A coastal research institute surveys harbours, bays and lakes. It needs one autonomous underwater vehicle that follows waypoints at the surface, stops, and measures the water column straight below that point. The water it measures must not be stirred by its own dive. It must hold a course and turn at low speed, where rudders have little grip, and be able to point its path up or down while under way.

Two people launch it with a small hoist and carry it in a van. They work in sea water one week and fresh water the next. Between missions they must reach plugs, probe and charging point without opening anything that keeps water out. A coded 433 MHz hand remote must stop the propellers, and so must a person beside the vehicle. After such a stop it must still be able to surface.

The builder is a small marine-instrument workshop. Its lathe takes 1,000 mm, and one vehicle has to pay for all its tooling.

| Item | Target or limit |
|---|---|
| Quantity | 1 a year |
| Overall length | 2,800 mm at most |
| Overall width | 1,100 mm at most |
| Mass in air, trimmed | 110 kg at most |
| Working depth | 30 m |
| Mission | 60 min at 1 m/s, with three dives |
| Payload | 5 kg, including the probe |
| Water probe, supplied | 40 mm diameter, 270 mm long, 12 V |
| Satellite and remote-stop antennas | at least 400 mm above the hull |
| Water | sea and fresh |
| Charger, supplied | 29 V, 5 A |
| Bought parts and outside work | €30,000 at most |

# The design

**What 30 metres and a still water column ask for**

At 30 m the sea presses with 1,025 × 9.81 × 30 = 0.30 MPa. Everything dry must stand that, and so must whatever makes the vehicle sink. A vertical thruster would be simple, but its wash runs through the water being measured. I change the vehicle's weight instead, by drawing sea water into a cylinder and pushing it out again.

The other loads are small. With the hull drained, the hoist lifts about 1,000 N, shared as 550 N at the front eye and 450 N at the rear. The main thruster pushes with 110 N and each side thruster with 25 N.

**A wet hull round a dry tube**

The first choice is whether the hull itself keeps the water out. A sealed hull 326 mm across and 2,295 mm long displaces about 158 litres. It would have to weigh 162 kg to dive, against a limit of 110 kg. Slimmed to about 268 mm it would meet the limit, but its tapered ends would become pressure parts.

So the hull floods, and a module of 250 × 1,100 mm inside it stays dry. The skins then carry no depth pressure. Slots along the top and bottom seams let air out and water in.

Inside the module, the ballast cylinder and its actuator lie in line. Six battery packs could follow behind them in three pairs, but these add about 510 mm. With the cable space behind the module kept, that takes the vehicle from 2,459 to about 2,970 mm, over the limit. They lie in two rows beside the actuator instead, with the electronics above.

The packs are lithium iron phosphate. Nickel-cadmium cells give off gas on charge, so a vent plug would have to come out each time. Each pack has eight cells of 3.2 V and 6 Ah, four pairs in series, with cell protection. Three strings of two packs give 25.6 V and 36 Ah.

**The pressure module and a 1,000 mm lathe**

The module is too long for the lathe in one piece. An 836 mm tube of 6063-T6 gets a 120 mm seal collar welded to each end. Each collar's mouth and sealing land are turned in one chucking, and its O-ring seals about 90 mm from the weld.

The wall is 6 mm, and 4 mm at the weld seat. Hoop stress there is 0.30 × 125 / 4 = 9 MPa, against some 65 MPa beside a weld. An ideal long tube collapses at 2E/(1−ν²) × (t/D)³ = 2.2 MPa, seven times the working pressure. That leaves room for an out-of-round tube.

The covers are turned from 6061-T6, with floors of 20 mm in front and 14 mm aft. The thinner one bends at 1.24 × 0.30 × 98² / 14² = 18 MPa, against a yield of about 240 MPa. Each seals with a 222 × 5 O-ring on a 228 mm groove in a 236 mm bore, squeezed 19%. Tube, collars and covers are hard anodised, and each cover has a zinc anode.

**The ballast drive**

A 100 mm bore with 191 mm of stroke takes in 1.5 litres. At 30 m the piston needs 7,854 mm² × 0.30 MPa = 2.4 kN, and the actuator gives 3 kN, which leaves 0.6 kN for seal friction. At 6 mm/s a stroke takes 32 s. The screw locks itself, so holding the piston takes no current.

The full 3 kN passes through two 12 mm pins, the clevis and the aft plate, then back to the cylinder through the battery pan's 2 mm walls. At the screw holes these have about 244 mm² of section, so the direct stress is 12 MPa even if the rails take nothing. The pan thus does two jobs.

Inductive switches sense the ends of the rod coupling. A magnet on the piston would travel under the compass.

**Thrust and steering**

The main thruster is a bought 24 V, 300 W ducted unit: 3 N m at 960 rpm is 302 W. It sits behind the tail, clamped by its motor can in a fairing under the hull. Its 110 N acts 92 mm above the fairing's joint, about 10 N m, which two 10 mm spars set 70 mm apart take as 145 N each.

Rudders lose because they need speed. Two bought 25 N thrusters hang under the tail fins, 428 mm off the centre line, and one alone gives 10.7 N m of turning moment.

Both tilt by ±25° to point the path up or down. Thrust acts 72 mm below the tilt axis, so each tilt needs 25 × 0.072 = 1.8 N m plus friction. The servo is rated at 3 N m. Equal 30 mm levers and a link keep that ratio through the whole range. The servos stay inside the tail, and 8 mm stainless shafts run out through the fins in acetal bushes.

**Floating in two kinds of water**

Foam of about 18.7 litres lifts the steel parts: two curved shells beside the module and nine discs ahead of the tail cone. Ten stainless weights sit on two M6 rods inside the lower pipes. Each weighs 0.32 kg in water. Going from sea to fresh water costs about 2.4 kg of lift, so eight come off. With the nose removed the rods draw out forward, and the weights can also be shifted to level the vehicle.

A 10 mm steel plate of 0.89 kg lies under each battery pack. Without the six the vehicle would be 5.3 kg lighter, and 1.5 litres of water could not sink it. Less foam would also do, but the plates lie low and help to keep the vehicle upright.

I estimate 0.6 kg of lift in the sea with the cylinder empty and 0.9 kg of excess weight with it full.

**Shapes that one vehicle can pay for**

A laminated hull needs moulds and many hours. The two skins are thermoformed from ASA instead. The hull is round, so one form serves both sides, and only the routed openings differ. Nose, tail cone, fins, wings and fairing are sintered in PA12, which needs no tooling and allows ribs, cable ways and screw seats inside. The four rings round the module are routed from ABS plate. Chassis plates and trays are cut by laser, with bends where needed. Rails are sawn bar.

**Cables, stop and access**

All seven connectors and the depth sensor are in the front cover, which also carries the chassis. Removing the nose uncovers every plug on the module, and no lead crosses a joint of the module. The wet cables for tail and antennas turn in the nose and run aft through two pipes. A slack loop ahead of the tail lets the tail cone come off by 300 mm to reach the servos.

The remote's receiver sits in the mast's head. It holds a relay that feeds only the propellers, and that drops out at the remote's stop, when a magnet is held to the head or when a lead breaks. The ballast drive stays live, and the computer empties the cylinder once the main thruster's drive falls silent. If the stop cut every drive, a vehicle with water already in the cylinder could sink to where the remote no longer reaches it. A latching relay does cut every drive, but it answers only to a second remote, which stays in the van and is for switching off ashore.

**Order of assembly**

The tail is built as one unit. Rings and pipes are bonded into a frame, which goes into the starboard skin with foam and tail before the port skin closes it. Wings and antennas follow. The chassis is wired on the bench and slid into its tube. The module then slides in from the front and is held by two plates. Plugs, trim rods, front band and nose come last.

**Check against the brief**

- Quantity: met; no piece needs hard tooling.
- Length: met, 2,459 mm over the propeller.
- Width: met, 990 mm over the tail fins.
- Mass: to be weighed. 90 kg design mass; my trimmed estimate with cables is about 96 kg, or 101 kg with the other 4.5 kg of payload and its foam.
- Depth: to be tested. The module shell holds by calculation, and the ballast drive if its seal friction, still to be measured, stays under 0.6 kN; the bought thrusters, servos and strobe are specified for 30 m.
- Mission: to be tested. With 16 A for the main thruster and an assumed 2 A for the electronics, 36 Ah lasts 120 min without side thrusters, and 81 min with both at 4.25 A each. Speed depends on drag not yet measured.
- Payload: to be tested. The holder takes the probe, and 5 kg needs foam added to match its weight in water.
- Probe: met, in a 40.2 mm socket, with 12 V and room for its 270 mm.
- Water column: not shown. No propeller stirs it, but the probe sits inside the nose, which water enters through a 12 mm hole and two 70 × 5 mm slots. How fast it renews there must be worked out, and the slots enlarged if it lags.
- Steering: to be tested afloat. One side thruster gives 10.7 N m even at rest and both tilt ±25°, but turning rate and path angle aren't worked out.
- Antennas: met, about 477 mm at the head's lowest corner.
- Sea and fresh water: to be tested afloat. My sums are good to about 0.8 kg, as large as the reserve itself.
- Charger: to be checked. It has its own connector, and the packs give off no gas in normal charging, so nothing that keeps water out is opened. 29 V over eight cells in series is 3.63 V each, against a limit of 3.65 V. That suits them if the charger never goes above 29 V, which must be checked.
- Stopping and surfacing: met in the circuit, with the lift to be tested afloat. The remote's stop and a magnet at the head both leave the ballast drive live. At 30 m it needs 2.4 kN of its 3 kN, and in 32 s it pushes out 1.5 litres or 1.5 kg of sea water, which turns 0.9 kg of excess weight into 0.6 kg of lift.
- Hoisting: missed for a hull lifted full of water, as the last paragraph shows.
- Van: to be checked with the institute; the vehicle stands about 1,170 mm high.
- Cost: not costed. The single skin form, printed shells and welded collars serve it, but quotes must be added up against €30,000 before release.

There is no drop weight, so a dead battery at depth leaves the vehicle down, and no shut-off valve on the cylinder, so a burst hose floods the module. Both stay open: the vehicle still needs a weight of over 0.9 kg in water that drops when power fails, and a valve at the water port. The bridge chip of the ballast drive gets hot in one 32 s stroke, so the controller lets it rest for 10 min before the cylinder may fill again; three dives in 60 min leave 20 min for each. Emptying is never held back, so the chip's heat in two strokes running has still to be measured. The hull must be hoisted slowly enough to drain. Lifted full, it hangs about 162 kg or 1,590 N on the eyes, wings and thrusters not counted, so bands, eyes and hoist must be sized and proof-loaded for a full hull before release. What has to be worked out is how the bands bend at their eyes and ears on a skin that yields, and what the welds of the bosses then carry. The model doesn't have this yet: its bands and eyes are not sized for a full hull.

design.py (build123d, millimetres) builds the pieces and their assembly, and ends with product, the parts list, where each made piece names the folder of its shop programs. Its other words: bodies: what moves as one, the first standing still; joins: how the copies of a body hold; joints: a tree, each at 0 in the pose drawn; loops: pins that close a linkage; cables: drawn only; order: each copy with the way it comes from, and how far; show: about six seconds of the product at work; yearly: how many are made in a year; spec: the ratings, loads, sizes and flows of such a product; drives: what moves each axis; tools: tool points with their payload; balances: it walks, flies, swims or balances. Part 1 of 4:

FILE: design.py
"""An autonomous underwater vehicle. X runs aft from the nose, -Y is port; heights are taken from the hull's axis."""
import functools
import math
from typing import NamedTuple

from build123d import *


CUT = Mode.SUBTRACT
PORT, STARBOARD = -1, 1
SIDES = (PORT, STARBOARD)
AFT, FORE, UP, DOWN = (1, 0, 0), (-1, 0, 0), (0, 0, 1), (0, 0, -1)
BOND = 0.1  # glue line

# ---------------------------------------------------------------- hull
NOSE, BODY_END, HULL_END, HULL_R = 325, 1441, 2295, 163
TAIL_SQUARE, TAIL_CUBE = 6.79e-5, 1.332e-7  # Myring tail of 25 degrees
SKIN = 4.3
JOINT_X, JOINT_LAP = 1975, 30  # the tail cone is a piece of its own, parted at the rear band
RING_L, RING_R, RING_WALL, RING_PLAY, TAIL_SCREWS = 20, 117.5, 8, 0.4, 6  # it is screwed onto a ring, under the band
SHELL = 4
SLOT_L, SEAM_SLOT_W, SIDE_SLOT_W = 70, 4, 5
SEAM_SLOTS = (399, 872, 1365)  # air leaves on top; the same three flood from below
SIDE_SLOTS, SIDE_SLOT_Z = (402, 1455), -24
NOSE_SLOT_X, NOSE_HOLE, NOSE_LAP, NOSE_TAB = 102, 12, 15, 57
NOSE_SCREWS, VENT_X, VENT_D = (347, 370), 344, 8
SADDLES, SADDLE_T, LIMBER_R = (400, 1240, 1305), 20, 20
SADDLE_BORE, SADDLE_LEAD = 254, 1.5  # it passes an extruded tube 3 over size, and centres the front cover's flange
SEAT_X, SEAT_BORE, SEAT_LEAD = 1410, 250.5, 3  # a fourth ring lifts the module's turned aft collar onto the axis
PIPE_D, PIPE_WALL = 32, 3  # the module slides in on two pipes that hold the trim rods, between two that hold the wet cables
TRIM_ANGLE, CABLE_ANGLE = 25, 62  # of these pipes, from the keel
STRAP_W, STRAP_T = 36, 3  # a strap is bonded under each seam of the skins
FOAM_X, FOAM_L, FOAM_T, FOAM_FROM, FOAM_ARC = 440, 785, 25, 8, 102  # closed-cell PET foam of 150 kg/m3, its cut edges sealed with epoxy
FLOATS, FLOAT_BORE, FLOAT_LIMBER = 9, 105, 24  # foam rings carry the tail's weight, and the tail's cables run through them
# With the nose off, each trim rod draws out forward. The weights are drawn as set for sea water: the vehicle lies level, 0.6 kg light with its
# cylinder empty and 0.9 kg heavy with it full. Eight of the ten come off for fresh water, which leaves it 0.8 kg light.
TRIM_D, TRIM_BORE, TRIM_L, TRIM_X, TRIMS = 25, 6.5, 100, 850, 5
TRIM_ROD_L, TRIM_PLATE, TRIM_PLATE_T, TRIM_SCREW_PITCH = 1040, (64, 16), 3, 48
BAND_W, BAND_T, BAND_BEND, BAND_GAP, BAND_FLAT, BAND_EAR, BAND_HOLE = 25, 5, 5, 6, 20, 17, 10
FRONT_BAND_X, REAR_BAND_X = 454, JOINT_X + BAND_W / 2
BOSS_D, BOSS_H = 20, 15

# ---------------------------------------------------------------- wings and fins
FOIL = ((0, 0), (1.25, 1.49), (5, 2.9), (10, 3.99), (20, 5.29), (35, 6), (50, 5.52), (70, 3.62), (85, 1.9), (100, 0.35))  # NACA 63-012A, % of chord
SPAN = 495
AXIS_Z = SPAN  # the ventral fin's tip is the lowest point
WING = ((163, 1184, 224), (SPAN, 1207, 140))  # distance from the axis, leading edge, chord
FIN = ((114, 2023, 214), (SPAN, 2050, 156))
WING_DROOP = 8.5
BLEND, BLEND_SUNK = 8, 0.5  # wings and tail fins run into the hull with a fillet; filler makes up its feather edge
TAB_SPAN, TAB_FOOT, TAB_BLADE, TAB_ANGLE, TAB_T = 85, 12, 18, 35, 1  # a fixed tab at the tip of each tail fin
FOIL_SKIN = 2.5
FOIL_NOSE, FOIL_ROOM, FOIL_TIP, SPAR_WEB = 8, 0.76, 3, 8  # solid nose, hollow share of the chord, tip wall and half a web
AIR_WAY, DRAIN = 8, 4  # air passes the webs at the root, and water drains at the tip
SPAR_D, SPAR_L, WING_SPAR_R = 10, 260, 132
SPAR_HOLE, WING_FLOOD_X = SPAR_D + 2 * BOND, sum(SADDLES[1:]) / 2
KEEL_SPARS, KEEL_SPAR_Z, KEEL_CABLE_X, KEEL_CABLE_HOLE, MAIN_CABLE_X = (2078, 2148), -55, 2113, 14, 2262
GROMMET_D, GROMMET_BARB, GROMMET_LIP, GROMMET_Z, KEEL_VENT_X, FAIRING_FLOOD_X = 18, 15.2, 2, -66, 2094, 2220
FIN_CABLE_X, FIN_CABLE_Y = 2068, 405
GRIP_Y, GRIP_HOLE, GRIP_BARB, GRIP_D = 380, 8, 8.5, 10  # a grommet in a rib grips the thruster's cable where its loop begins
FIN_FLOOD_X, FIN_WAY, FIN_PEG_X, FIN_PEG, FIN_HOLLOW = 2132, 10, 2165, 8, 125
FAIRING_X, FAIRING_TOP, FAIRING_BOTTOM, FAIRING_R = 2017, -138, -222, 56
CAN_X, CAN_D = 2345, 86
CAN_FLAT = 40  # a flat on the can's front, and in the fairing's bore, aims the main thruster along the hull
DUCT_BORE, DUCT_WALL, DUCT_BEND, DUCT_Y, DUCT_Z = 12, 2, 27, 16, -186  # it leads the main thruster's cable through the fairing
CLAMP_X, CLAMP_Y, CLAMP_Z = 50, 9, (-158, -202)  # the screws that draw the fairing shut

# ---------------------------------------------------------------- side thrusters and their tilt
TILT_X, THRUSTER_Y, THRUSTER_Z, TILT_RANGE = 2104, 428, -72, 25
STRUT_W, STRUT_HUB, STRUT_NECK, STRUT_FOOT, STRUT_FOOT_W, STRUT_SCREW = 18, 7, -25, -45, 44, 15
SHAFT_D, SHAFT_FROM, SHAFT_FLAT, SHAFT_FLAT_L = 8, 54, 0.8, 8
SHAFT_END, STRUT_PIN = 16, 3  # the shaft runs on into the fin's tip, which backs it under a knock
SHAFT_L = THRUSTER_Y + STRUT_W / 2 + SHAFT_END - SHAFT_FROM
LEVER_T, LEVER_R, LINK_T, PIVOT_D = 8, 30, 4, 6
BUSH_D, BUSH_BORE, BUSH_L, BUSH_FLANGE, END_PLAY = 11, 8.2, 12, 2, 0.2
TUBE_D, TUBE_WALL = 14, 2
TUBE_HOLE = TUBE_D + 2 * BOND
TUBE_FROM = SHAFT_FROM + LEVER_T + END_PLAY + BUSH_FLANGE
TUBE_L = THRUSTER_Y - STRUT_W / 2 - END_PLAY - BUSH_FLANGE - TUBE_FROM
SERVO_X, SERVO_FACE, SERVO_PLATE_T, SERVO_LUG_Y, SERVO_SCREWS = 2040, 1996, 3, 97, (13, 39)

# ---------------------------------------------------------------- antennas
MAST_X, MAST_RAKE, MAST_D, MAST_WALL, MAST_L, MAST_SEAT, FOOT_H = 1530, 5, 25, 3, 474, 156, 26
HEAD, HEAD_AFT, HEAD_SOCKET, HEAD_FLOOR = (80, 44, 26), 15, 9, 12
HEAD_HOLE, HEAD_PAD, AERIAL_CABLE, STEM_POTTING = 10, 1.5, 5, 40  # resin runs under the modules, and seals each cable in its stem
WHIP_X, WHIP_SEAT, WHIP_TOP, WHIP_CONE, WHIP_SOCKET = 1712, 170, 514, 74, 30
DECK_FROM, DECK_TO, DECK_W, DECK_Z, DECK_HOLE, STEM_HOLE = 1500, 1750, 70, 128, 20, 16.5
STROBE_X, STROBE_ROLL, STROBE_RISE, STROBE_D = 1905, 8, 13, 20

# ---------------------------------------------------------------- pressure module
MODULE_X, MODULE_L, MODULE_D, MODULE_WALL = 390, 1100, 250, 6
FLANGE, SPIGOT, COVER_RECESS, COVER_EDGE, COVER_PLAY = 12, 36, 196, 2, 0.2
FRONT_FLANGE_D, FRONT_FLOOR, AFT_FLOOR = SADDLE_BORE - 0.5, 20, 14
COLLAR_L, COLLAR_MOUTH, COLLAR_MOUTH_L, LAND_D = 120, 240, 20, 236  # seal collars are welded on, as the lathe takes 1,000
WELD_BEVEL, WELD_SEAT_D, WELD_SEAT_L = 3, 242, 8  # a spigot on each collar centres it in the tube, and backs the weld's root
MODULE_BORE, MODULE_END = MODULE_D - 2 * MODULE_WALL, MODULE_X + MODULE_L
MODULE_TUBE_L = MODULE_L - 2 * (FLANGE + COLLAR_L)
GROOVE_X, GROOVE_W, GROOVE_D, SEAL_D, CORD = 41, 6.6, 228, 222, 5  # for a metric O-ring of 222 x 5, stretched 2.7% and squeezed 19%
COVER_SCREWS, COVER_SCREW_X = 12, 11
PRY_Y, PRY_GAP = COLLAR_MOUTH / 2 + 0.5, 4  # two slots between flange and collar take the levers that draw a cover's seal
HANDLE_PITCH, HANDLE_Z, HANDLE_H, HANDLE_FOOT = 94, -96, 42, 8
RETAINER_T, RETAINER_R, RETAINER_Z, RETAINER_PITCH = 4, (108, 142), 25, 24
UNF, G14 = (12.7, 1.27), (13.157, 1.337)  # 1/2-20 UNF for bulkhead connectors, G1/4 for fittings and the depth sensor
# Every connector is in the front cover, which carries the chassis: the nose uncovers them, and no lead crosses a joint of the module.
POWER_PORTS = {"main thruster": (0, 86), "port": (-74, 44), "starboard": (74, 44), "probe": (70, -40), "charger": (-70, -40)}
ANTENNA_PORTS = {"whip": (-40, 76), "mast": (40, 76)}
PORTS = POWER_PORTS | ANTENNA_PORTS
DEPTH_PORT, WATER_PORT, VENT_PORT, RELIEF_PORT, PROBE_Z = (72, 2), (0, 45), (-72, 2), (-37, 38), -20
FRONT_ANODE, AFT_ANODE, ANODE_D, ANODE_T = (37, 38), (0, 105), 30, 8
ANODE_SEAT_D, ANODE_SEAT = ANODE_D + 2, 0.5  # each anode lies on a spot face that is left bare
PROBE_D, HOLDER_D, HOLDER_L, HOLDER_FLANGE_D, HOLDER_FLANGE, HOLDER_HOLE, HOLDER_PCD = 40, 52, 45, 86, 8, 20, 66

# ---------------------------------------------------------------- chassis and ballast drive
RAIL, RAIL_Y, PLATE_T, PLATE_R, PAN_T, SHEET_BEND = 15, 96, 15, 116, 2, 2
FRAME_X, FRAME_L = MODULE_X + FLANGE + SPIGOT, 999
DRIVE_Z, BORE, STROKE, CYLINDER_L, BLOCK, BLOCK_L, TIE = -40, 100, 191, 300, 110, 35, 44.5  # mounting of ISO 15552: M10 on an 89 square
CYLINDER_X = FRAME_X + PLATE_T
MIDDLE_X, AFT_X = CYLINDER_X + CYLINDER_L, FRAME_X + FRAME_L - PLATE_T
COUPLING_X, COUPLING_D, COUPLING_L, COUPLING_PIN, FORK, FORK_L = MIDDLE_X + 30, 35, 75, 58, 20, 36
ROD_THREAD, COUPLING_TAPPED, COUPLING_DRILLED = (20, 1.5), 34, 44
PIN_D, PIN_GRIP, CLEVIS, CLEVIS_L, CLEVIS_PIN, CLEVIS_SLOT, CLEVIS_BASE = 12, 35, 35, 38, 24, 16.4, 10
ROD_PIN_X, REAR_PIN_X = COUPLING_X + COUPLING_PIN, AFT_X - CLEVIS_PIN
CLEVIS_SCREWS = [(y, z) for y in (-12.5, 12.5) for z in (-16, 16)]
CHASSIS_SCREWS = [(side * y, z) for side in SIDES for y, z in ((106, -14), (28, -104))]
SKID_T, SKID_SCREWS = 8, [(-32, -100), (32, -100)]
PAN_Z, PAN_FROM, PAN_TO, PAN_SCREW_Z = -66, 779, 1298, -48
PAN_ENDS = (MIDDLE_X - 3, AFT_X + PLATE_T + 3)
PACK, PACK_Y, PACKS, PACK_SCREW = (168, 68, 85), 57, (866, 1037, 1208), 49.5
PACK_PLATE_T = 10  # a steel plate under each pack gives the weight that the foam is matched to
RUNNER_W, RUNNER_H, RUNNER_SOLE, RUNNER_FOOT = 15, 30, 12, 20  # two runners under the pan keep the chassis off the seal lands
REST_X, REST_TOP = 1250, -8
FUSE_X, GEAR_Z, GEAR_SCREW = 1362, -25, 32
# The stroke switches are inductive, and sense the ends of the rod coupling, so that no magnet travels under the compass.
# They are of the factor 1 kind, which keeps its full range on stainless steel.
SWITCH, SWITCH_PITCH, SWITCH_X = (8, 44, 7), 20, (COUPLING_X + 2, COUPLING_X + COUPLING_L + STROKE - 2)
LEAK_PROBE, LEAK_Z = (4, 12, 14), -108
FRAME_SCREWS = (560, 830, 1080, 1330)
MAIN_TRAY, MAIN_TRAY_Z, MAIN_TRAY_SCREWS = (770, 1290), 35, (790, 1030, 1270)
FRONT_TRAY, FRONT_TRAY_Z, FRONT_TRAY_SCREWS = (495, 712), 15, (508, 700)

# ---------------------------------------------------------------- electronics
WALL, POST, BOSS_TOP, PCB, PILOT, GLAND_Z = 2.5, 6, 8.5, 1.6, 2.3, 16
CARD_PITCH = 15.24 + PCB  # PC/104


class Case(NamedTuple):
    """An electronics box: its middle, its floor's height, its outer size without the lid, and its glands (x, y, way out)."""
    x: float
    z: float
    size: tuple
    glands: tuple


def side_glands(port, starboard):
    return tuple((x, side * 60, (0, side, 0)) for side, row in zip(SIDES, (port, starboard)) for x in row)


CASES = {"Navigation": Case(604, FRONT_TRAY_Z, (170, 150, 52), tuple((85, y, AFT) for y in (-42, -14, 14, 42))),
         "Computer": Case(872, MAIN_TRAY_Z, (195, 120, 59), side_glands((-36, -12, 12, 36), (-36, -12, 12, 36))),
         "Supply": Case(1025, MAIN_TRAY_Z, (96, 120, 50), side_glands((-25, 0, 25), (-25, 0, 25))),
         "Driver": Case(1182, MAIN_TRAY_Z, (195, 120, 60), side_glands((-74, -48, 0, 58), (-74, -48, -12, 11, 34, 58)))}
DRIVER_BOARD, BRIDGE_BOARD, BOARD_EDGE = (60, 42), (50, 76), 4
DRIVER_PLUGS = {"supply": (24, 0), "motor": (0, 15), "pulse": (-25, 0)}
BRIDGE_PLUGS = {"supply": (1, -32), "motor": (-11, 32), "switches": (7, 28), "pulse": (-19.5, 6)}
GAUGE_BOARD, GAUGE_EAR, GAUGE_HOLE, GAUGE_PADS, GAUGE_SOCKETS = (68, 42), (6, 28), 30, (30, 9), [(-4, 13), (13, 13)]
SOCKET_H, SOCKET_PEGS = 16, [(-5.08, 4.45), (5.08, 4.45)]  # RJ12
# box, places in it, size, screw pattern
UNITS = {"Satellite receiver": ("Navigation", [(10, 36)], (108, 58), (100, 50)),
         "Compass": ("Navigation", [(30, -36)], (64, 51), (56, 43)),
         "Humidity sensor": ("Navigation", [(-45, -36)], (34, 16), (26, 0)),
         "Converter 5 V": ("Supply", [(-25, 0)], (26, 86), (0, 78)),
         "Converter 12 V": ("Supply", [(25, 0)], (26, 86), (0, 78)),
         "Bus terminal": ("Supply", [(0, 0)], (18, 86), (0, 78)),
         "Servo controller": ("Driver", [(-61, 0)], (58, 76), (50, 68)),
         "Bridge board": ("Driver", [(-1, 0)], BRIDGE_BOARD, tuple(s - 2 * BOARD_EDGE for s in BRIDGE_BOARD)),
         "Driver board": ("Driver", [(58, -23), (58, 23)], DRIVER_BOARD, tuple(s - 2 * BOARD_EDGE for s in DRIVER_BOARD))}
CARD, CARD_HOLES = (95.9, 90.2), [(-42.87, -40), (-42.87, 40), (42.87, -36.2), (42.87, 37.47)]  # PC/104
FAN_HOLES, FAN_X, MODEM_HOLES = (40, 40), 55, (116, 50)


# ================================================================ features
def sin(degrees):
    return math.sin(math.radians(degrees))


def cos(degrees):
    return math.cos(math.radians(degrees))


def grid(pitch, at=(0, 0)):
    """The two or four places of a rectangular screw pattern."""
    return sorted({(at[0] + i * pitch[0] / 2, at[1] + j * pitch[1] / 2) for i in SIDES for j in SIDES})


def rod(d, start, end, mode=Mode.ADD):
    way = Vector(end) - Vector(start)
    add(Solid.make_cylinder(d / 2, way.length, Plane(start, z_dir=way)), mode=mode)


def block(xs, ys, zs, mode=Mode.ADD):
    low, high = zip(*(sorted(span) for span in (xs, ys, zs)))
    add(Solid.make_box(*(b - a for a, b in zip(low, high)), Plane(low)), mode=mode)


def spun(profile, axis=Axis.Z, mode=Mode.ADD):
    """Revolves a profile of (radius, length along the axis) about X or Z."""
    corners = [(r, 0, s) if axis == Axis.Z else (s, r, 0) for r, s in profile]
    revolve(Face(Wire.make_polygon(corners)), axis, mode=mode)


def hexagon(flats, z0, z1, mode=Mode.ADD):
    corners = [(flats / 2 / cos(30) * cos(60 * k), flats / 2 / cos(30) * sin(60 * k), z0) for k in range(6)]
    extrude(Face(Wire.make_polygon(corners)), z1 - z0, UP, mode=mode)


COARSE = {3: 0.5, 4: 0.7, 5: 0.8, 6: 1, 8: 1.25, 10: 1.5, 12: 1.75, 16: 2}
CLEAR = {3: 3.4, 4: 4.5, 5: 5.5, 6: 6.6, 8: 9, 10: 11}
POINT = 0.3  # a drill's point, in diameters


class Bore(NamedTuple):
    """A drilled hole: its mouth and way in, its full diameter and depth, its thread and its countersink."""
    at: tuple
    along: tuple
    d: float
    depth: float
    tap: float = 0
    pitch: float = 0
    tap_depth: float = 0
    sink: float = 0
    reamed: bool = False


def clear(at, along, m, depth, sunk=False):
    return Bore(at, along, CLEAR[m], depth, sink=round(2.24 * m + 0.2, 1) * sunk)


def tapped(at, along, m, depth, pitch=None):
    pitch = pitch or COARSE[m]
    return Bore(at, along, round(m - pitch + 0.001, 1), depth + 2.5 * pitch, m, pitch, depth)


def drill(bores):
    cutters = []
    for b in bores:
        r, mouth = b.d / 2, max(b.sink, b.tap, b.d) / 2
        profile = [(0, -1), (mouth, -1)]
        if b.sink:
            profile += [(mouth, 0), (r, mouth - r)]
        if b.tap:
            profile += [(mouth, b.tap_depth), (r, b.tap_depth)]
        profile += [(r, b.depth), (0, b.depth + POINT * b.d)]
        cutters.append(Plane(b.at, z_dir=b.along) * Solid.revolve(Face(Wire.make_polygon([(x, 0, z) for x, z in profile])), 360, Axis.Z))
    add(cutters, mode=CUT)


def round_x(x, r, angle):
    """A place round the X axis; the angle runs from port over the top."""
    return (x, -r * cos(angle), r * sin(angle))


def inward(angle):
    return round_x(0, -1, angle)


# ================================================================ hull
def radius(x, inset=0.0):
    """The hull's contour behind the nose, or the contour that lies inset inside it."""
    return HULL_R - TAIL_SQUARE * max(x - BODY_END, 0) ** 2 - TAIL_CUBE * max(x - BODY_END, 0) ** 3 - inset * math.hypot(1, slope(x))


def slope(x):
    return -2 * TAIL_SQUARE * max(x - BODY_END, 0) - 3 * TAIL_CUBE * max(x - BODY_END, 0) ** 2


def hull_profile(x0, x1, inset=0.0):
    start = max(x0, BODY_END)
    with BuildSketch() as profile:
        with BuildLine():
            if x0 < start:
                Line((x0, radius(x0, inset)), (start, radius(start, inset)))
            Spline([(x, radius(x, inset)) for x in (start + (x1 - start) * k / 8 for k in range(9))], tangents=[(1, slope(start)), (1, slope(x1))])
            Polyline((x1, radius(x1, inset)), (x1, 0), (x0, 0), (x0, radius(x0, inset)))
        make_face()
    return profile.sketch


@functools.cache
def hull_body(x0, x1, inset=0.0):
    with BuildPart() as body:
        revolve(hull_profile(x0, x1, inset).rotate(Axis.X, -50), Axis.X)
    return body.part


def side_angle(side, above=0.0):
    return above if side == PORT else 180 - above


def hull_bores(side):
    nose_screws = [clear((x, side * HULL_R, 0), (0, -side, 0), 4, 7, sunk=True) for x in NOSE_SCREWS]
    wing = side_angle(side, -WING_DROOP)
    spars_and_flood = [Bore(round_x(x, HULL_R, wing), inward(wing), SPAR_D + 0.5, 7) for x in (*SADDLES[1:], WING_FLOOD_X)]
    return nose_screws + spars_and_flood


def make_hull_half(side):
    with BuildPart() as half:
        add(hull_body(NOSE + BOND, JOINT_X - BOND))
        add(hull_body(NOSE - 5, JOINT_X + 5, SKIN), mode=CUT)
        split(bisect_by=Plane.XZ, keep=Keep.TOP if side == PORT else Keep.BOTTOM)
        with BuildSketch():
            with Locations([(x, 0) for x in SEAM_SLOTS]):
                SlotOverall(SLOT_L, SEAM_SLOT_W)
        extrude(amount=HULL_R + 5, both=True, mode=CUT)
        for x, d in ((VENT_X, VENT_D), (MAST_X, DECK_HOLE), (WHIP_X, DECK_HOLE)):
            rod(d, (x, 0, 0), (x, 0, HULL_R + 5), CUT)
        with BuildSketch(Plane.XZ):
            with Locations([(x, SIDE_SLOT_Z) for x in SIDE_SLOTS]):
                SlotOverall(SLOT_L, SIDE_SLOT_W)
        extrude(amount=HULL_R + 5, both=True, mode=CUT)
        drill(hull_bores(side))
    return half.part


def make_hull_port():
    return make_hull_half(PORT)


def make_hull_starboard():
    return make_hull_half(STARBOARD)


NOSE_FIT, TAB_R = HULL_R - SKIN - 0.5, HULL_R - SKIN - 0.15


def make_nose():
    """Half an ellipse, with a lap and two tabs that take the screws."""
    lap_bore = NOSE_FIT - SHELL
    with BuildPart() as nose:
        with BuildSketch():
            with Locations((NOSE, 0)):
                Ellipse(NOSE, HULL_R)
                Ellipse(NOSE - SHELL, HULL_R - SHELL, mode=CUT)
            with Locations((0, NOSE_HOLE / 2)):
                Rectangle(NOSE, HULL_R, align=(Align.MIN, Align.MIN), mode=Mode.INTERSECT)
            Polygon((NOSE - 10, lap_bore), (NOSE + NOSE_LAP, lap_bore), (NOSE + NOSE_LAP, NOSE_FIT - 1), (NOSE + NOSE_LAP - 1, NOSE_FIT),
                    (NOSE, NOSE_FIT), (NOSE, HULL_R - 2), (NOSE - 18, HULL_R - 2), align=None)
        revolve(axis=Axis.X)
        with BuildSketch(Plane.YZ.offset(NOSE - 10)):
            Circle(TAB_R)
            Circle(TAB_R - 9, mode=CUT)
            Rectangle(2 * HULL_R, 28, mode=Mode.INTERSECT)
        extrude(amount=NOSE_TAB + 10)
        tip = NOSE + NOSE_TAB
        spun([(TAB_R - 1.5, tip + 1), (TAB_R + 0.5, tip - 3), (TAB_R + 0.5, tip + 1)], Axis.X, CUT)
        for x in NOSE_SCREWS:
            rod(5, (x, -HULL_R, 0), (x, HULL_R, 0), CUT)
        with BuildSketch():
            with Locations((NOSE_SLOT_X, 0)):
                SlotOverall(SLOT_L, SIDE_SLOT_W)
        extrude(amount=HULL_R, both=True, mode=CUT)
    return nose.part


SADDLE_R = HULL_R - SKIN - BOND
PIPE_R, PIPE_BORE = SADDLE_R - PIPE_D / 2, PIPE_D - 2 * PIPE_WALL
TRIM_RODS, CABLE_WAYS = ([round_x(0, PIPE_R, -90 - side * angle)[1:] for side in SIDES] for angle in (TRIM_ANGLE, CABLE_ANGLE))
TRIM_SCREWS = [(y + end * TRIM_SCREW_PITCH / 2 * cos(TRIM_ANGLE), z + end * side * TRIM_SCREW_PITCH / 2 * sin(TRIM_ANGLE))
               for side, (y, z) in zip(SIDES, TRIM_RODS) for end in SIDES]
RETAINER_SCREWS = [hole for side in SIDES for hole in grid((0, RETAINER_PITCH), (side * RETAINER_R[1], RETAINER_Z))]
SADDLE_FACE_BORES = [tapped((-SADDLE_T / 2, y, z), AFT, 6, 15) for y, z in RETAINER_SCREWS + TRIM_SCREWS]
SADDLE_SPAR_BORES = [Bore(round_x(0, SADDLE_R, a), inward(a), SPAR_HOLE, SADDLE_R - SADDLE_BORE / 2 + 2)
                     for a in (side_angle(s, -WING_DROOP) for s in SIDES)]


def saddle_outline():
    with BuildSketch() as outline:
        Circle(SADDLE_R)
        with Locations((0, HULL_R + 3), (0, -HULL_R - 3)):  # limber holes for air and water
            Circle(LIMBER_R, mode=CUT)
        with Locations(TRIM_RODS + CABLE_WAYS):
            Circle(PIPE_BORE / 2, mode=CUT)
    return outline.sketch


def make_ring(bore, lead, bores=()):
    with BuildPart() as ring:
        extrude(Plane.YZ * saddle_outline(), SADDLE_T / 2, both=True)
        r, t = bore / 2, SADDLE_T / 2
        spun([(0, -t), (r + lead, -t), (r, lead - t), (r, t), (0, t)], Axis.X, CUT)
        if bores:
            drill(bores)
    return ring.part


def make_saddle():
    return make_ring(SADDLE_BORE, SADDLE_LEAD, SADDLE_FACE_BORES + SADDLE_SPAR_BORES)


def make_module_seat():
    return make_ring(SEAT_BORE, SEAT_LEAD)


RINGS = (*SADDLES, SEAT_X)
PIPES = {name: (x0 + SADDLE_T / 2, x1 - x0 - SADDLE_T) for name, x0, x1 in zip(("Guide pipe", "Short pipe", "End pipe"), RINGS, RINGS[1:])}


def make_pipe(name):
    """It is bonded between two rings, on a mandrel through their holes, and bedded in adhesive on the skin."""
    with BuildPart() as pipe:
        with BuildSketch(Plane.YZ):
            Circle(PIPE_D / 2)
            Circle(PIPE_BORE / 2, mode=CUT)
        extrude(amount=PIPES[name][1])
    return pipe.part


STRAP_X = SADDLES[0] + SADDLE_T / 2 + 30
STRAP_L = SADDLES[1] - SADDLE_T / 2 - 5 - STRAP_X
STRAP_SLOT = (SEAM_SLOTS[1] - STRAP_X, SLOT_L + 4, 8)
STRAP_ARC = math.degrees(STRAP_W / (SADDLE_R - STRAP_T / 2))


def curved_sheet(length, thickness, start, arc):
    """A strip that lines the hull, from start degrees to port of the top, over arc degrees."""
    with BuildPart() as sheet:
        with BuildSketch(Plane.XZ.rotated((start, 0, 0))):
            with Locations((0, SADDLE_R)):
                Rectangle(length, thickness, align=(Align.MIN, Align.MAX))
        revolve(axis=Axis.X, revolution_arc=arc)
    return sheet.part


def make_seam_strap():
    with BuildPart() as strap:
        add(curved_sheet(STRAP_L, STRAP_T, -STRAP_ARC / 2, STRAP_ARC))
        with BuildSketch():
            with Locations((STRAP_SLOT[0], 0)):
                SlotOverall(*STRAP_SLOT[1:])
        extrude(amount=HULL_R, mode=CUT)
    return strap.part


def make_foam_shell():
    return curved_sheet(FOAM_L, FOAM_T, 0, FOAM_ARC)


FLOAT_X = JOINT_X - JOINT_LAP
FLOAT_R = round(radius(FLOAT_X, SKIN + BOND) - 0.5)


def float_outline():
    with BuildSketch() as outline:
        Circle(FLOAT_R)
        with Locations((0, FLOAT_R), (0, -FLOAT_R)):  # limber holes
            Circle(FLOAT_LIMBER, mode=CUT)
        Circle(FLOAT_BORE / 2, mode=CUT)
    return outline.sketch


def make_tail_float():
    with BuildPart() as disc:
        extrude(float_outline(), FOAM_T)
    return disc.part


def make_spar():
    with BuildPart() as spar:
        rod(SPAR_D, (0, 0, 0), (0, 0, SPAR_L))
    return spar.part


def make_trim_weight():
    with BuildPart() as weight:
        r = TRIM_D / 2
        spun([(TRIM_BORE / 2, 0), (r - 1, 0), (r, 1), (r, TRIM_L - 1), (r - 1, TRIM_L), (TRIM_BORE / 2, TRIM_L)])
    return weight.part


def trim_plate_outline():
    with BuildSketch() as outline:
        SlotOverall(*TRIM_PLATE)
        with Locations((0, 0), *grid((TRIM_SCREW_PITCH, 0))):
            Circle(CLEAR[6] / 2, mode=CUT)
    return outline.sketch


def make_trim_plate():
    """It holds the front end of a trim rod to the first saddle."""
    with BuildPart() as plate:
        extrude(trim_plate_outline(), TRIM_PLATE_T)
    return plate.part


def band_angles(r):
    """Where the rolled part of a band ends, from the middle of its gap, and how far out its ears begin."""
    reach = r + BAND_T + BAND_BEND
    end = math.degrees(math.asin((BAND_GAP / 2 + BAND_T + BAND_BEND) / math.hypot(reach, BAND_FLAT)) + math.atan(BAND_FLAT / reach))
    return end, reach * cos(end) + BAND_FLAT * sin(end)


def band_screw_r(r):
    return band_angles(r)[1] + BAND_EAR - BAND_HOLE


def band_bore(r):
    """Through both ears, close to the bend."""
    grip = BAND_GAP + 2 * BAND_T
    return clear((0, -band_screw_r(r), grip / 2), DOWN, 6, grip + 1)


def make_band(r):
    """A lifting band round X, with its two ears to port."""
    end, ear = band_angles(r)
    mid = r + BAND_T / 2
    with BuildPart() as band:
        with BuildLine() as path:
            for side in SIDES:
                start = Vector(round_x(0, mid, side * end))
                flat = Line(start, start + Vector(0, -sin(end), -side * cos(end)) * BAND_FLAT)
                knee = TangentArc(flat @ 1, (0, -ear, side * (BAND_GAP + BAND_T) / 2), tangent=flat % 1)
                Line(knee @ 1, knee @ 1 - Vector(0, BAND_EAR, 0))
            ThreePointArc(round_x(0, mid, end), (0, mid, 0), round_x(0, mid, -end))
        with BuildSketch(Plane((0, -ear - BAND_EAR, (BAND_GAP + BAND_T) / 2), x_dir=AFT, z_dir=(0, 1, 0))):
            Rectangle(BAND_W, BAND_T)
        sweep(path=path.wire())
        drill([band_bore(r)])
    return band.part


REAR_BAND_R = radius(JOINT_X)


def make_front_band():
    return make_band(HULL_R)


def make_rear_band():
    return make_band(REAR_BAND_R)


def make_eye_boss():
    with BuildPart() as boss:
        spun([(4, 0), (BOSS_D / 2, 0), (BOSS_D / 2, BOSS_H - 1), (BOSS_D / 2 - 1, BOSS_H), (4, BOSS_H)])
    return boss.part


# ================================================================ wings, fins and tail
def planform(plan, span):
    (s0, lead0, chord0), (s1, lead1, chord1) = plan
    t = (span - s0) / (s1 - s0)
    return lead0 + (lead1 - lead0) * t, chord0 + (chord1 - chord0) * t


def foil_section(plan, span, hollow):
    lead, chord = planform(plan, span)
    thick = chord
    if hollow:
        lead, chord, thick = lead + FOIL_NOSE, FOIL_ROOM * chord - FOIL_NOSE, chord - FOIL_SKIN / 0.06
    upper = [(lead + chord * x / 100, thick * z / 100) for x, z in FOIL]
    with BuildSketch(Plane.XZ.offset(span)) as section:
        with BuildLine():
            skin = Spline(upper[::-1] + [(x, -z) for x, z in upper[1:]])
            Line(skin @ 1, skin @ 0)
        make_face()
    return section.sketch


def foil_body(plan, start, end, hollow=False):
    """A lifting surface that points to port, between two distances from the axis, or the room inside its skin."""
    with BuildPart() as body:
        loft([foil_section(plan, span, hollow).face() for span in (start, end)], ruled=True)
    return body.part


def faired_foil(plan, start, x0, x1):
    """A lifting surface with a fillet all round its root, on the hull between x0 and x1."""
    with BuildPart() as body:
        add(hull_body(x0, x1, BLEND_SUNK))
        add(foil_body(plan, start, SPAN))
        fillet(body.edges(Select.NEW), BLEND)
        add(hull_body(x0, x1, -BOND), mode=CUT)
    return body.part


def foil_room(plan, start, end, webs, air_way=AIR_WAY):
    """The flooded room in a lifting surface, less the webs (x, half width, span) that hold its spars."""
    with BuildPart() as room:
        add(foil_body(plan, start, end, hollow=True))
        for x, half, span in webs:
            block((x - half, x + half), (-start - air_way, -span), (-20, 20), CUT)
    return room.part


def make_wing():
    """Both wings are alike: a flooded skin with two webs, which are bonded onto the spars."""
    spar_end = WING_SPAR_R + SPAR_L
    with BuildPart() as wing:
        add(faired_foil(WING, HULL_R - 10, NOSE, JOINT_X))
        add(foil_room(WING, HULL_R + 5, SPAN - FOIL_TIP, [(x, SPAR_WEB, spar_end + 6) for x in SADDLES[1:]]), mode=CUT)
        for x in SADDLES[1:]:
            rod(SPAR_HOLE, (x, 0, 0), (x, -spar_end - 1, 0), CUT)
        rod(SPAR_D, (WING_FLOOD_X, 0, 0), (WING_FLOOD_X, -HULL_R - 10, 0), CUT)
        rod(DRAIN, (WING_FLOOD_X, 10 - SPAN, 0), (WING_FLOOD_X, -SPAN - 1, 0), CUT)
    return wing.part


def make_fin_port():
    """A tail fin, with a pad and slot for the thruster's strut and a way for its cable."""
    pad_from = THRUSTER_Y - 17
    with BuildPart() as room:
        add(foil_room(FIN, FIN_HOLLOW, pad_from - 1, [(TILT_X, 10, SPAN), (FIN_CABLE_X, FIN_WAY / 2 + 2, GRIP_Y)], air_way=0))
        block((FIN_CABLE_X - GRIP_HOLE, FIN_CABLE_X + GRIP_HOLE), (-GRIP_Y, -GRIP_Y - SHELL), (-20, 20), CUT)
    with BuildPart() as fin:
        add(faired_foil(FIN, 45, JOINT_X, HULL_END))
        add(room.part, mode=CUT)
        rod(GRIP_HOLE, (FIN_CABLE_X, -GRIP_Y, 0), (FIN_CABLE_X, -GRIP_Y - SHELL, 0), CUT)
        with BuildSketch(Plane.XY.offset(-5)):
            with Locations((TILT_X, -THRUSTER_Y)):
                RectangleRounded(46, 32, 8)
        extrude(amount=-8)
        with BuildSketch(Plane.XZ.offset(THRUSTER_Y)):
            with Locations((TILT_X, 0)):
                Circle(STRUT_HUB + 0.6)
            Polygon(*[(TILT_X + x, z) for x, z in ((-6.6, 3.6), (-17, -15), (17, -15), (6.6, 3.6))], align=None)
        extrude(amount=STRUT_W / 2 + 0.6, both=True, mode=CUT)
        rod(TUBE_HOLE, (TILT_X, 0, 0), (TILT_X, -THRUSTER_Y, 0), CUT)
        rod(SHAFT_D + 0.5, (TILT_X, -THRUSTER_Y, 0), (TILT_X, -SPAN - 1, 0), CUT)  # the shaft is drawn out through the tip
        rod(STRUT_PIN + 1, (TILT_X, -THRUSTER_Y, 0), (TILT_X, -THRUSTER_Y, 15), CUT)
        rod(DRAIN, (FIN_FLOOD_X, -FIN_CABLE_Y, 0), (FIN_FLOOD_X, -FIN_CABLE_Y, -15), CUT)
        rod(FIN_PEG, (FIN_PEG_X, 6 - radius(FIN_PEG_X), 0), (FIN_PEG_X, -FIN_HOLLOW + 5, 0))
        for x, end in ((FIN_CABLE_X, GRIP_Y), (FIN_FLOOD_X, FIN_HOLLOW + 5)):  # the cable's way runs in a web, from the root to the grommet
            rod(FIN_WAY, (x, 0, 0), (x, -end, 0), CUT)
        rod(DRAIN, (FIN_CABLE_X - FIN_WAY, -FIN_HOLLOW - AIR_WAY, 0), (FIN_CABLE_X + FIN_WAY, -FIN_HOLLOW - AIR_WAY, 0), CUT)
        with BuildSketch():
            with Locations((FIN_CABLE_X, 6 - FIN_CABLE_Y)):
                SlotOverall(26, GRIP_D + 1, rotation=90)
        extrude(amount=-15, mode=CUT)
    return fin.part


def make_fin_starboard():
    with BuildPart() as fin:
        add(mirror(make_fin_port(), Plane.XZ, mode=Mode.PRIVATE))
    return fin.part


def make_fin_tab():
    """A strip with one bend; its foot lies ahead of the origin."""
    with BuildPart() as tab:
        with BuildSketch(Plane.XZ):
            with BuildLine():
                upper = [Line((-TAB_FOOT, TAB_T), (0, TAB_T)), knee := JernArc((0, TAB_T), (1, 0), TAB_T, TAB_ANGLE),
                         PolarLine(knee @ 1, TAB_BLADE, TAB_ANGLE)]
                lower = [Line((-TAB_FOOT, 0), (0, 0)), knee := JernArc((0, 0), (1, 0), 2 * TAB_T, TAB_ANGLE),
                         PolarLine(knee @ 1, TAB_BLADE, TAB_ANGLE)]
                Line(upper[0] @ 0, lower[0] @ 0)
                Line(upper[-1] @ 1, lower[-1] @ 1)
            make_face()
        extrude(amount=TAB_SPAN / 2, both=True)
    return tab.part


def tab_place(side):
    """On the flat run of the fin's upper face, square to its trailing edge."""
    def on_fin(span, station):
        lead, chord = planform(FIN, span)
        return Vector(lead + chord * station[0] / 100, side * span, chord * station[1] / 100)

    middle = SPAN - TAB_SPAN / 2 - 1
    edge, along = on_fin(middle, FOIL[-1]), (on_fin(SPAN, FOIL[-1]) - on_fin(middle, FOIL[-1])) * side
    up = (edge - on_fin(middle, FOIL[-2])).cross(along).normalized()
    return Location(Plane(edge, x_dir=along.cross(up), z_dir=up)) * Pos(-TAB_FOOT, 0, BOND)


def keel_body(start, end):
    return foil_body(FIN, start, end).rotate(Axis.X, 90)


def make_ventral_fin():
    """It has the plan of the tail fins, and hangs under the fairing on two spars."""
    top, spar_end = BOND - FAIRING_BOTTOM, SPAR_L - KEEL_SPAR_Z
    with BuildPart() as fin:
        add(keel_body(top, SPAN))
        add(foil_room(FIN, top + 4, SPAN - FOIL_TIP, [(x, SPAR_WEB, spar_end + 6) for x in KEEL_SPARS]).rotate(Axis.X, 90), mode=CUT)
        for x in KEEL_SPARS:
            rod(SPAR_HOLE, (x, 0, 0), (x, 0, -spar_end - 1), CUT)
        rod(10, (KEEL_CABLE_X, 0, 0), (KEEL_CABLE_X, 0, -top - 10), CUT)
        rod(DRAIN, (KEEL_CABLE_X, 0, 10 - SPAN), (KEEL_CABLE_X, 0, -SPAN - 1), CUT)
    return fin.part


def fairing_plan(inset=0.0):
    nose_r, tail_r = 9 - inset, FAIRING_R - inset
    with BuildSketch() as plan:
        with BuildLine():
            nose = CenterArc((FAIRING_X + 9, 0), nose_r, 106, 148)
            tail = CenterArc((CAN_X, 0), tail_r, -90, 180)
            Spline(nose @ 1, tail @ 0, tangents=[nose % 1, tail % 0])
            Spline(tail @ 1, nose @ 0, tangents=[tail % 1, nose % 0])
        make_face()
    return plan.sketch


DUCT_WAY = [(KEEL_CABLE_X, 0, DUCT_Z + 14), (KEEL_SPARS[1], DUCT_Y, DUCT_Z), (KEEL_SPARS[1] + 50, DUCT_Y, DUCT_Z), (MAIN_CABLE_X, 0, DUCT_Z)]


def cable_duct(d):
    start = (KEEL_CABLE_X, 0, FAIRING_TOP - 1)
    with BuildPart() as way:
        with BuildLine() as path:
            FilletPolyline(start, *DUCT_WAY, (MAIN_CABLE_X, 0, DUCT_Z - DUCT_BEND - 1), radius=DUCT_BEND)
        with BuildSketch(Plane(start, z_dir=DOWN)):
            Circle(d / 2)
        sweep(path=path.wire())
    return way.part


def make_fairing():
    """The pylon and the teardrop whose slit end clamps the main thruster."""
    with BuildPart() as fairing:
        extrude(Plane.XY.offset(FAIRING_BOTTOM) * fairing_plan(), FAIRING_TOP - FAIRING_BOTTOM, UP)
        fillet(fairing.edges().filter_by(Plane.XY), 3)
        add(keel_body(50, 2 - FAIRING_TOP))
        add(hull_body(JOINT_X, HULL_END, -BOND), mode=CUT)
        with BuildSketch(Plane.XY.offset(FAIRING_BOTTOM + SHELL)):
            add(fairing_plan(SHELL))
            with Locations((CAN_X, 0)):
                Circle(FAIRING_R + 2, mode=CUT)
            with Locations([(x, 0) for x in KEEL_SPARS]):
                Circle(9, mode=CUT)
        extrude(amount=FAIRING_TOP - FAIRING_BOTTOM - 2 * SHELL, mode=CUT)
        add(cable_duct(DUCT_BORE + 2 * DUCT_WALL))
        add(cable_duct(DUCT_BORE), mode=CUT)
        rod(KEEL_CABLE_HOLE, (KEEL_CABLE_X, 0, 0), (KEEL_CABLE_X, 0, FAIRING_TOP - 2), CUT)
        for x in KEEL_SPARS:
            rod(SPAR_HOLE, (x, 0, 0), (x, 0, FAIRING_BOTTOM - 1), CUT)
        for x, d in ((KEEL_CABLE_X, KEEL_CABLE_HOLE), (MAIN_CABLE_X, KEEL_CABLE_HOLE), (FAIRING_FLOOD_X, 2 * DRAIN)):
            rod(d, (x, 0, FAIRING_BOTTOM - 1), (x, 0, FAIRING_BOTTOM + SHELL + 1), CUT)
        rod(DRAIN, (KEEL_VENT_X, 0, 0), (KEEL_VENT_X, 0, FAIRING_TOP - 10), CUT)
        r = CAN_D / 2 + 0.1
        with Locations((CAN_X, 0, 0)):
            add(Solid.make_cone(r, r + 1, 1, Plane.XY.offset(FAIRING_TOP - 1)), mode=CUT)
            rod(2 * r, (0, 0, FAIRING_BOTTOM - 1), (0, 0, FAIRING_TOP), CUT)
            block((-r - 2, -CAN_FLAT - 0.1), (-r / 2, r / 2), (FAIRING_BOTTOM, FAIRING_TOP))
            block((0, FAIRING_R + 1), (-1, 1), (FAIRING_BOTTOM - 1, FAIRING_TOP + 1), CUT)
            for z in CLAMP_Z:
                rod(CLEAR[4], (CLAMP_X, -40, z), (CLAMP_X, 40, z), CUT)
                rod(8, (CLAMP_X, CLAMP_Y, z), (CLAMP_X, 40, z), CUT)
        with BuildSketch(Plane.XZ.offset(CLAMP_Y)):
            with Locations([(CAN_X + CLAMP_X, z) for z in CLAMP_Z]):
                RegularPolygon(3.65, 6, major_radius=False, rotation=30)
        extrude(amount=30, mode=CUT)
    return fairing.part


TAIL_SCREW_X, TAIL_ANGLES = JOINT_X + RING_L / 2, [360 / TAIL_SCREWS * (k + 0.5) for k in range(TAIL_SCREWS)]


def make_tail_ring():
    """Bonded into the end of the skins; its spigot takes the tail cone."""
    end = JOINT_X + RING_L
    with BuildPart() as ring:
        add(hull_body(JOINT_X - JOINT_LAP, JOINT_X, SKIN + BOND))
        spun([(0, JOINT_X), (RING_R, JOINT_X), (RING_R, end - 2), (RING_R - 1, end), (0, end)], Axis.X)
        rod(2 * (RING_R - RING_WALL), (JOINT_X - JOINT_LAP, 0, 0), (end, 0, 0), CUT)
        drill([Bore(round_x(TAIL_SCREW_X, RING_R, a), inward(a), 5, RING_WALL + 1) for a in TAIL_ANGLES])
    return ring.part


def make_tail_cone():
    """The hull's end, with a socket for the ring, a land for the rear band, and seats for spars, grommet and tilt drive."""
    socket_end = JOINT_X + RING_L + RING_PLAY
    with BuildPart() as room:
        add(hull_body(JOINT_X + RING_L, HULL_END - 6, SHELL))
        rod(2 * (RING_R + RING_PLAY), (JOINT_X - 1, 0, 0), (socket_end, 0, 0))
        for side in SIDES:
            rod(24, (TILT_X, side * (TUBE_FROM + 1), 0), (TILT_X, side * HULL_R, 0), CUT)
            block((SERVO_FACE, SERVO_FACE + 14), (side * (SERVO_LUG_Y - 9), side * HULL_R), (-9, 9), CUT)
        for x in KEEL_SPARS:
            rod(20, (x, 0, KEEL_SPAR_Z + 4), (x, 0, -HULL_R), CUT)
        rod(GROMMET_D + 7, (KEEL_CABLE_X, 0, GROMMET_Z), (KEEL_CABLE_X, 0, -HULL_R), CUT)
    with BuildPart() as cone:
        add(hull_body(JOINT_X, HULL_END))
        fillet(cone.edges().sort_by(Axis.X)[-1], 12)
        rod(2 * REAR_BAND_R, (JOINT_X, 0, 0), (JOINT_X + BAND_W, 0, 0))
        add(room.part, mode=CUT)
        drill([clear(round_x(TAIL_SCREW_X, REAR_BAND_R - 0.1, a), inward(a), 4, 7, sunk=True) for a in TAIL_ANGLES])
        rod(GROMMET_D + 1, (KEEL_CABLE_X, 0, GROMMET_Z - SHELL), (KEEL_CABLE_X, 0, -HULL_R), CUT)
        rod(16, (HULL_END - 10, 0, 0), (HULL_END + 1, 0, 0), CUT)
        for x, d in ((TILT_X, TUBE_HOLE), (FIN_CABLE_X, FIN_WAY), (FIN_FLOOD_X, FIN_WAY), (FIN_PEG_X, FIN_PEG + 0.3)):
            rod(d, (x, -HULL_R, 0), (x, HULL_R, 0), CUT)
        for x, d in (*((x, SPAR_HOLE) for x in KEEL_SPARS), (KEEL_CABLE_X, KEEL_CABLE_HOLE), (KEEL_VENT_X, DRAIN)):
            rod(d, (x, 0, KEEL_SPAR_Z), (x, 0, -HULL_R), CUT)
        for side in SIDES:
            rod(6, (SERVO_FACE, side * SERVO_LUG_Y, 0), (SERVO_FACE + 11, side * SERVO_LUG_Y, 0), CUT)
    return cone.part


# ================================================================ tilt drive
BUSH_SEAT = [(BUSH_D / 2 + 0.3, 0), (BUSH_D / 2, 0.5), (BUSH_D / 2, BUSH_L + 2), (TUBE_D / 2 - TUBE_WALL, BUSH_L + 2.5)]
BUSH_R = (BUSH_D + 0.09) / 2  # pressed into the spar tube; lever and strut keep its flange from creeping out
BUSH_OUTSIDE = [(BUSH_R - 0.4, BUSH_L), (BUSH_R, BUSH_L - 0.7), (BUSH_R, 0), (TUBE_D / 2 - 0.25, 0), (TUBE_D / 2 - 0.25, -BUSH_FLANGE)]


def make_spar_tube():
    with BuildPart() as tube:
        end = [*BUSH_SEAT[::-1], (TUBE_D / 2 - 0.5, 0), (TUBE_D / 2, 0.5)]
        spun(end + [(x, TUBE_L - z) for x, z in end[::-1]])
    return tube.part


def make_tilt_bush():
    with BuildPart() as bush:
        spun([(BUSH_BORE / 2, BUSH_L), *BUSH_OUTSIDE, (BUSH_BORE / 2, -BUSH_FLANGE)])
    return bush.part


SHAFT_BORES = [Bore((-SHAFT_D / 2, 0, THRUSTER_Y - SHAFT_FROM), AFT, STRUT_PIN, SHAFT_D + 2)]


def make_tilt_shaft():
    """Along Z from its inner end; +X points up in the vehicle, and each side has a flat for the lever's set screw."""
    with BuildPart() as shaft:
        r = SHAFT_D / 2
        spun([(0, 0), (r - 0.5, 0), (r, 0.5), (r, SHAFT_L - 0.5), (r - 0.5, SHAFT_L), (0, SHAFT_L)])
        for side in SIDES:
            block((-r, r), (side * (r - SHAFT_FLAT), side * r), (0, SHAFT_FLAT_L), CUT)
        drill(SHAFT_BORES)
    return shaft.part


def strut_outline():
    with BuildSketch() as outline:
        with BuildLine():
            half = [(STRUT_HUB, 0), (STRUT_HUB, STRUT_NECK), (STRUT_FOOT_W / 2, STRUT_NECK), (STRUT_FOOT_W / 2, STRUT_FOOT)]
            Polyline(*half, *[(-x, z) for x, z in half[::-1]])
            ThreePointArc((-STRUT_HUB, 0), (0, STRUT_HUB), (STRUT_HUB, 0))
        make_face()
        fillet([v for v in outline.vertices() if abs(v.Y - STRUT_NECK) < 0.1 and abs(v.X) < 10], 3)
    return outline.sketch

STRUT_SHAFT_BORE = Bore((0, -STRUT_W / 2, 0), (0, 1, 0), SHAFT_D + 0.03, STRUT_W + 2, reamed=True)
STRUT_BORES = [*(clear((side * STRUT_SCREW, 0, STRUT_NECK), DOWN, 4, 21, sunk=True) for side in SIDES),
               Bore((0, 0, STRUT_HUB), DOWN, STRUT_PIN, 18),
               Bore((0, 0, STRUT_FOOT), UP, STRUT_PIN + 0.2, 35)]  # the pin is driven out from below


def make_thruster_strut():
    with BuildPart() as strut:
        extrude(Plane.XZ * strut_outline(), STRUT_W / 2, both=True)
        drill([STRUT_SHAFT_BORE, *STRUT_BORES])
    return strut.part


def lever_outline():
    with BuildSketch() as outline:
        with BuildLine():
            Polyline((-11, 0), (-6.5, LEVER_R))
            Polyline((11, 0), (6.5, LEVER_R))
            ThreePointArc((-6.5, LEVER_R), (0, LEVER_R + 6.5), (6.5, LEVER_R))
            Polyline((-11, 0), (-11, -5))
            Polyline((11, 0), (11, -5))
            ThreePointArc((-11, -5), (0, -10), (11, -5))
        make_face()
    return outline.sketch


LEVER_BORES = [Bore((0, 0, LEVER_T), DOWN, SHAFT_D + 0.03, LEVER_T + 2, reamed=True), tapped((0, LEVER_R, LEVER_T), DOWN, 5, LEVER_T + 2),
               Bore((-11, 0, LEVER_T / 2), AFT, 4.2, 11, 5, 0.8, 9)]


def make_tilt_lever():
    with BuildPart() as lever:
        extrude(lever_outline(), LEVER_T, UP)
        drill(LEVER_BORES)
    return lever.part


LINK_L = TILT_X - SERVO_X
LINK_BORES = [Bore((x, 0, LINK_T), DOWN, PIVOT_D + 0.1, LINK_T + 1) for x in (0, LINK_L)]


def link_outline():
    with BuildSketch() as outline:
        with Locations((LINK_L / 2, 0)):
            SlotCenterToCenter(LINK_L, 14)
    return outline.sketch


def make_tilt_link():
    with BuildPart() as link:
        extrude(link_outline(), LINK_T)
        drill(LINK_BORES)
    return link.part


def servo_plate_outline():
    with BuildSketch() as outline:
        RectangleRounded(2 * SERVO_LUG_Y + 18, 34, 6)
        with Locations([(side * SERVO_LUG_Y, 0) for side in SIDES]):
            Circle(CLEAR[5] / 2, mode=CUT)
        with Locations([(side * y, 0) for side in SIDES for y in SERVO_SCREWS]):
            Circle(CLEAR[4] / 2, mode=CUT)
    return outline.sketch


def make_servo_plate():
    with BuildPart() as plate:
        extrude(servo_plate_outline(), SERVO_PLATE_T)
    return plate.part


# ================================================================ antennas
MAST = Pos(MAST_X, 0, MAST_SEAT) * Rot(0, MAST_RAKE, 0)
MAST_NUT, WHIP_NUT = -32, 140
FOOT_BORE, FOOT_THREAD, WHIP_BORE, WHIP_SOCKET_D, WHIP_THREAD = 8, -28, 8, 12.1, -20  # cable ways, and where the M16 threads end
FOOT_STEM, FOOT_STEM_END, FOOT_COLLAR, FOOT_SPIGOT = 18, -25, 9, 18.6  # the plain stem stands in the deck and takes the mast's bending
FOOT_HOLE, FOOT_MOUTH, FOOT_MOUTH_L = FOOT_STEM + 0.4, 10, 22
FOOT_PROFILE = [(6.5, -44), (8, -42.5), (8, FOOT_STEM_END), (FOOT_STEM / 2, FOOT_STEM_END), (FOOT_STEM / 2, FOOT_COLLAR), (12, FOOT_COLLAR),
                (11, FOOT_H), (FOOT_SPIGOT / 2, FOOT_H), (FOOT_SPIGOT / 2, FOOT_H + 29), (FOOT_SPIGOT / 2 - 1, FOOT_H + 30)]
WHIP_PROFILE = [(6.5, -42), (8, -40.5), (8, 0), (13, 0), (13, 4), (10, 12), (10, WHIP_CONE - 20), (7.5, WHIP_CONE)]


def make_antenna_deck():
    """Bonded under the seam; the nuts of mast and whip are bonded into its pockets."""
    with BuildPart() as deck:
        add(hull_body(DECK_FROM, DECK_TO, SKIN + BOND))
        block((DECK_FROM, DECK_TO), (-DECK_W / 2, DECK_W / 2), (DECK_Z, HULL_R), Mode.INTERSECT)
        block((MAST_X + 25, WHIP_X - 25), (-DECK_W, DECK_W), (DECK_Z, DECK_Z + 18), CUT)
        with Locations(MAST):
            rod(40, (0, 0, MAST_NUT - 8), (0, 0, -10))
        for place, nut in ((MAST, MAST_NUT), (Pos(WHIP_X, 0, 0), WHIP_NUT)):
            with BuildSketch(Plane(place).offset(nut)):
                RegularPolygon(12.15, 6, major_radius=False)
            extrude(amount=-30, mode=CUT)
            with Locations(place):
                rod(STEM_HOLE, (0, 0, nut), (0, 0, nut + 30), CUT)
        with Locations(MAST):
            rod(FOOT_HOLE, (0, 0, FOOT_STEM_END - 2), (0, 0, FOOT_COLLAR), CUT)
    return deck.part


def make_mast_saddle():
    """A wedge between the hull and the collar of the raked mast."""
    with BuildPart() as saddle:
        with Locations(MAST):
            rod(MAST_D + 2, (0, 0, 0), (0, 0, FOOT_COLLAR))
            rod(FOOT_HOLE, (0, 0, 0), (0, 0, FOOT_COLLAR), CUT)
        add(hull_body(DECK_FROM, DECK_TO, -0.02), mode=CUT)
    return saddle.part


def make_mast_foot():
    with BuildPart() as foot:
        spun([(FOOT_BORE / 2, FOOT_PROFILE[0][1]), *FOOT_PROFILE, (FOOT_BORE / 2, FOOT_PROFILE[-1][1])])
        drill([Bore((0, 0, FOOT_PROFILE[-1][1]), DOWN, FOOT_MOUTH, FOOT_MOUTH_L)])
    return foot.part


def make_mast():
    with BuildPart() as mast:
        with BuildSketch():
            Circle(MAST_D / 2)
            Circle(MAST_D / 2 - MAST_WALL, mode=CUT)
        extrude(amount=MAST_L)
    return mast.part


HEAD_MODULES = {"Wi-Fi module": ((-14, 0), (14, 25, 4)), "Stop switch": ((0, 11), (4, 14, 4)), "Remote receiver": ((14, 0), (12, 30, 6)),
                "Satellite antenna": ((37, 0), (25, 25, 8))}
MODULE_LEVEL = HEAD_FLOOR + HEAD_PAD
HEAD_LEADS = [(x - math.copysign(size[0] / 2, x) * bool(x), y - size[1] / 2 * bool(y), MODULE_LEVEL + size[2] - 1)
              for (x, y), size in HEAD_MODULES.values()]  # where a lead meets each module


def head_room():
    with BuildSketch(Plane.XY.offset(HEAD_FLOOR)) as room:
        with Locations((HEAD_AFT, 0)):
            RectangleRounded(HEAD[0] - 4, HEAD[1] - 4, 1)
    return room.sketch


def head_pads():
    with BuildSketch(Plane.XY.offset(HEAD_FLOOR)) as pads:
        for at, size in HEAD_MODULES.values():
            with Locations(at):
                Rectangle(size[0] / 2, size[1] / 2)
    return pads.sketch


def make_antenna_head():
    """The cup in which the three radio modules and the stop switch are potted, each on a pad."""
    with BuildPart() as head:
        with BuildSketch():
            with Locations((HEAD_AFT, 0)):
                RectangleRounded(*HEAD[:2], 2)
        extrude(amount=HEAD[2])
        extrude(head_room(), HEAD[2], mode=CUT)
        rod(MAST_D + 0.2, (0, 0, 0), (0, 0, HEAD_SOCKET), CUT)
        rod(HEAD_HOLE, (0, 0, 0), (0, 0, HEAD_FLOOR), CUT)
        extrude(head_pads(), HEAD_PAD)
    return head.part


def make_whip_saddle():
    with BuildPart() as saddle:
        rod(56, (WHIP_X, 0, WHIP_SEAT - 25), (WHIP_X, 0, WHIP_SEAT))
        chamfer(saddle.edges().sort_by(Axis.Z)[-1], 1.5)
        add(hull_body(DECK_FROM, DECK_TO, -0.02), mode=CUT)
        rod(STEM_HOLE, (WHIP_X, 0, 0), (WHIP_X, 0, WHIP_SEAT), CUT)
    return saddle.part


def make_whip_socket():
    with BuildPart() as socket:
        spun([(WHIP_BORE / 2, WHIP_PROFILE[0][1]), *WHIP_PROFILE, (WHIP_BORE / 2, WHIP_CONE)])
        drill([Bore((0, 0, WHIP_CONE), DOWN, WHIP_SOCKET_D, WHIP_SOCKET)])
    return socket.part


STROBE = Rot(STROBE_ROLL, 0, 0) * Pos(STROBE_X, 0, radius(STROBE_X) + STROBE_RISE) * Rot(0, -math.degrees(math.atan(slope(STROBE_X))), 0)


def make_strobe_clip():
    with BuildPart() as clip:
        with Locations(STROBE):
            rod(STROBE_D + 5, (-8, 0, 0), (12, 0, 0))
            block((-8, 12), (-10, 10), (-20, 0))
            rod(STROBE_D + 0.2, (-10, 0, 0), (14, 0, 0), CUT)
        add(hull_body(DECK_TO, JOINT_X, -BOND), mode=CUT)
    return clip.part


# ================================================================ pressure module
TUBE_BEVEL = [(MODULE_D / 2 - WELD_BEVEL, 0), (MODULE_D / 2, WELD_BEVEL)]  # the weld fills it and the collar's, and is dressed flush
TUBE_SEAT = [(WELD_SEAT_D / 2, 0), (WELD_SEAT_D / 2, WELD_SEAT_L), (MODULE_BORE / 2, WELD_SEAT_L)]
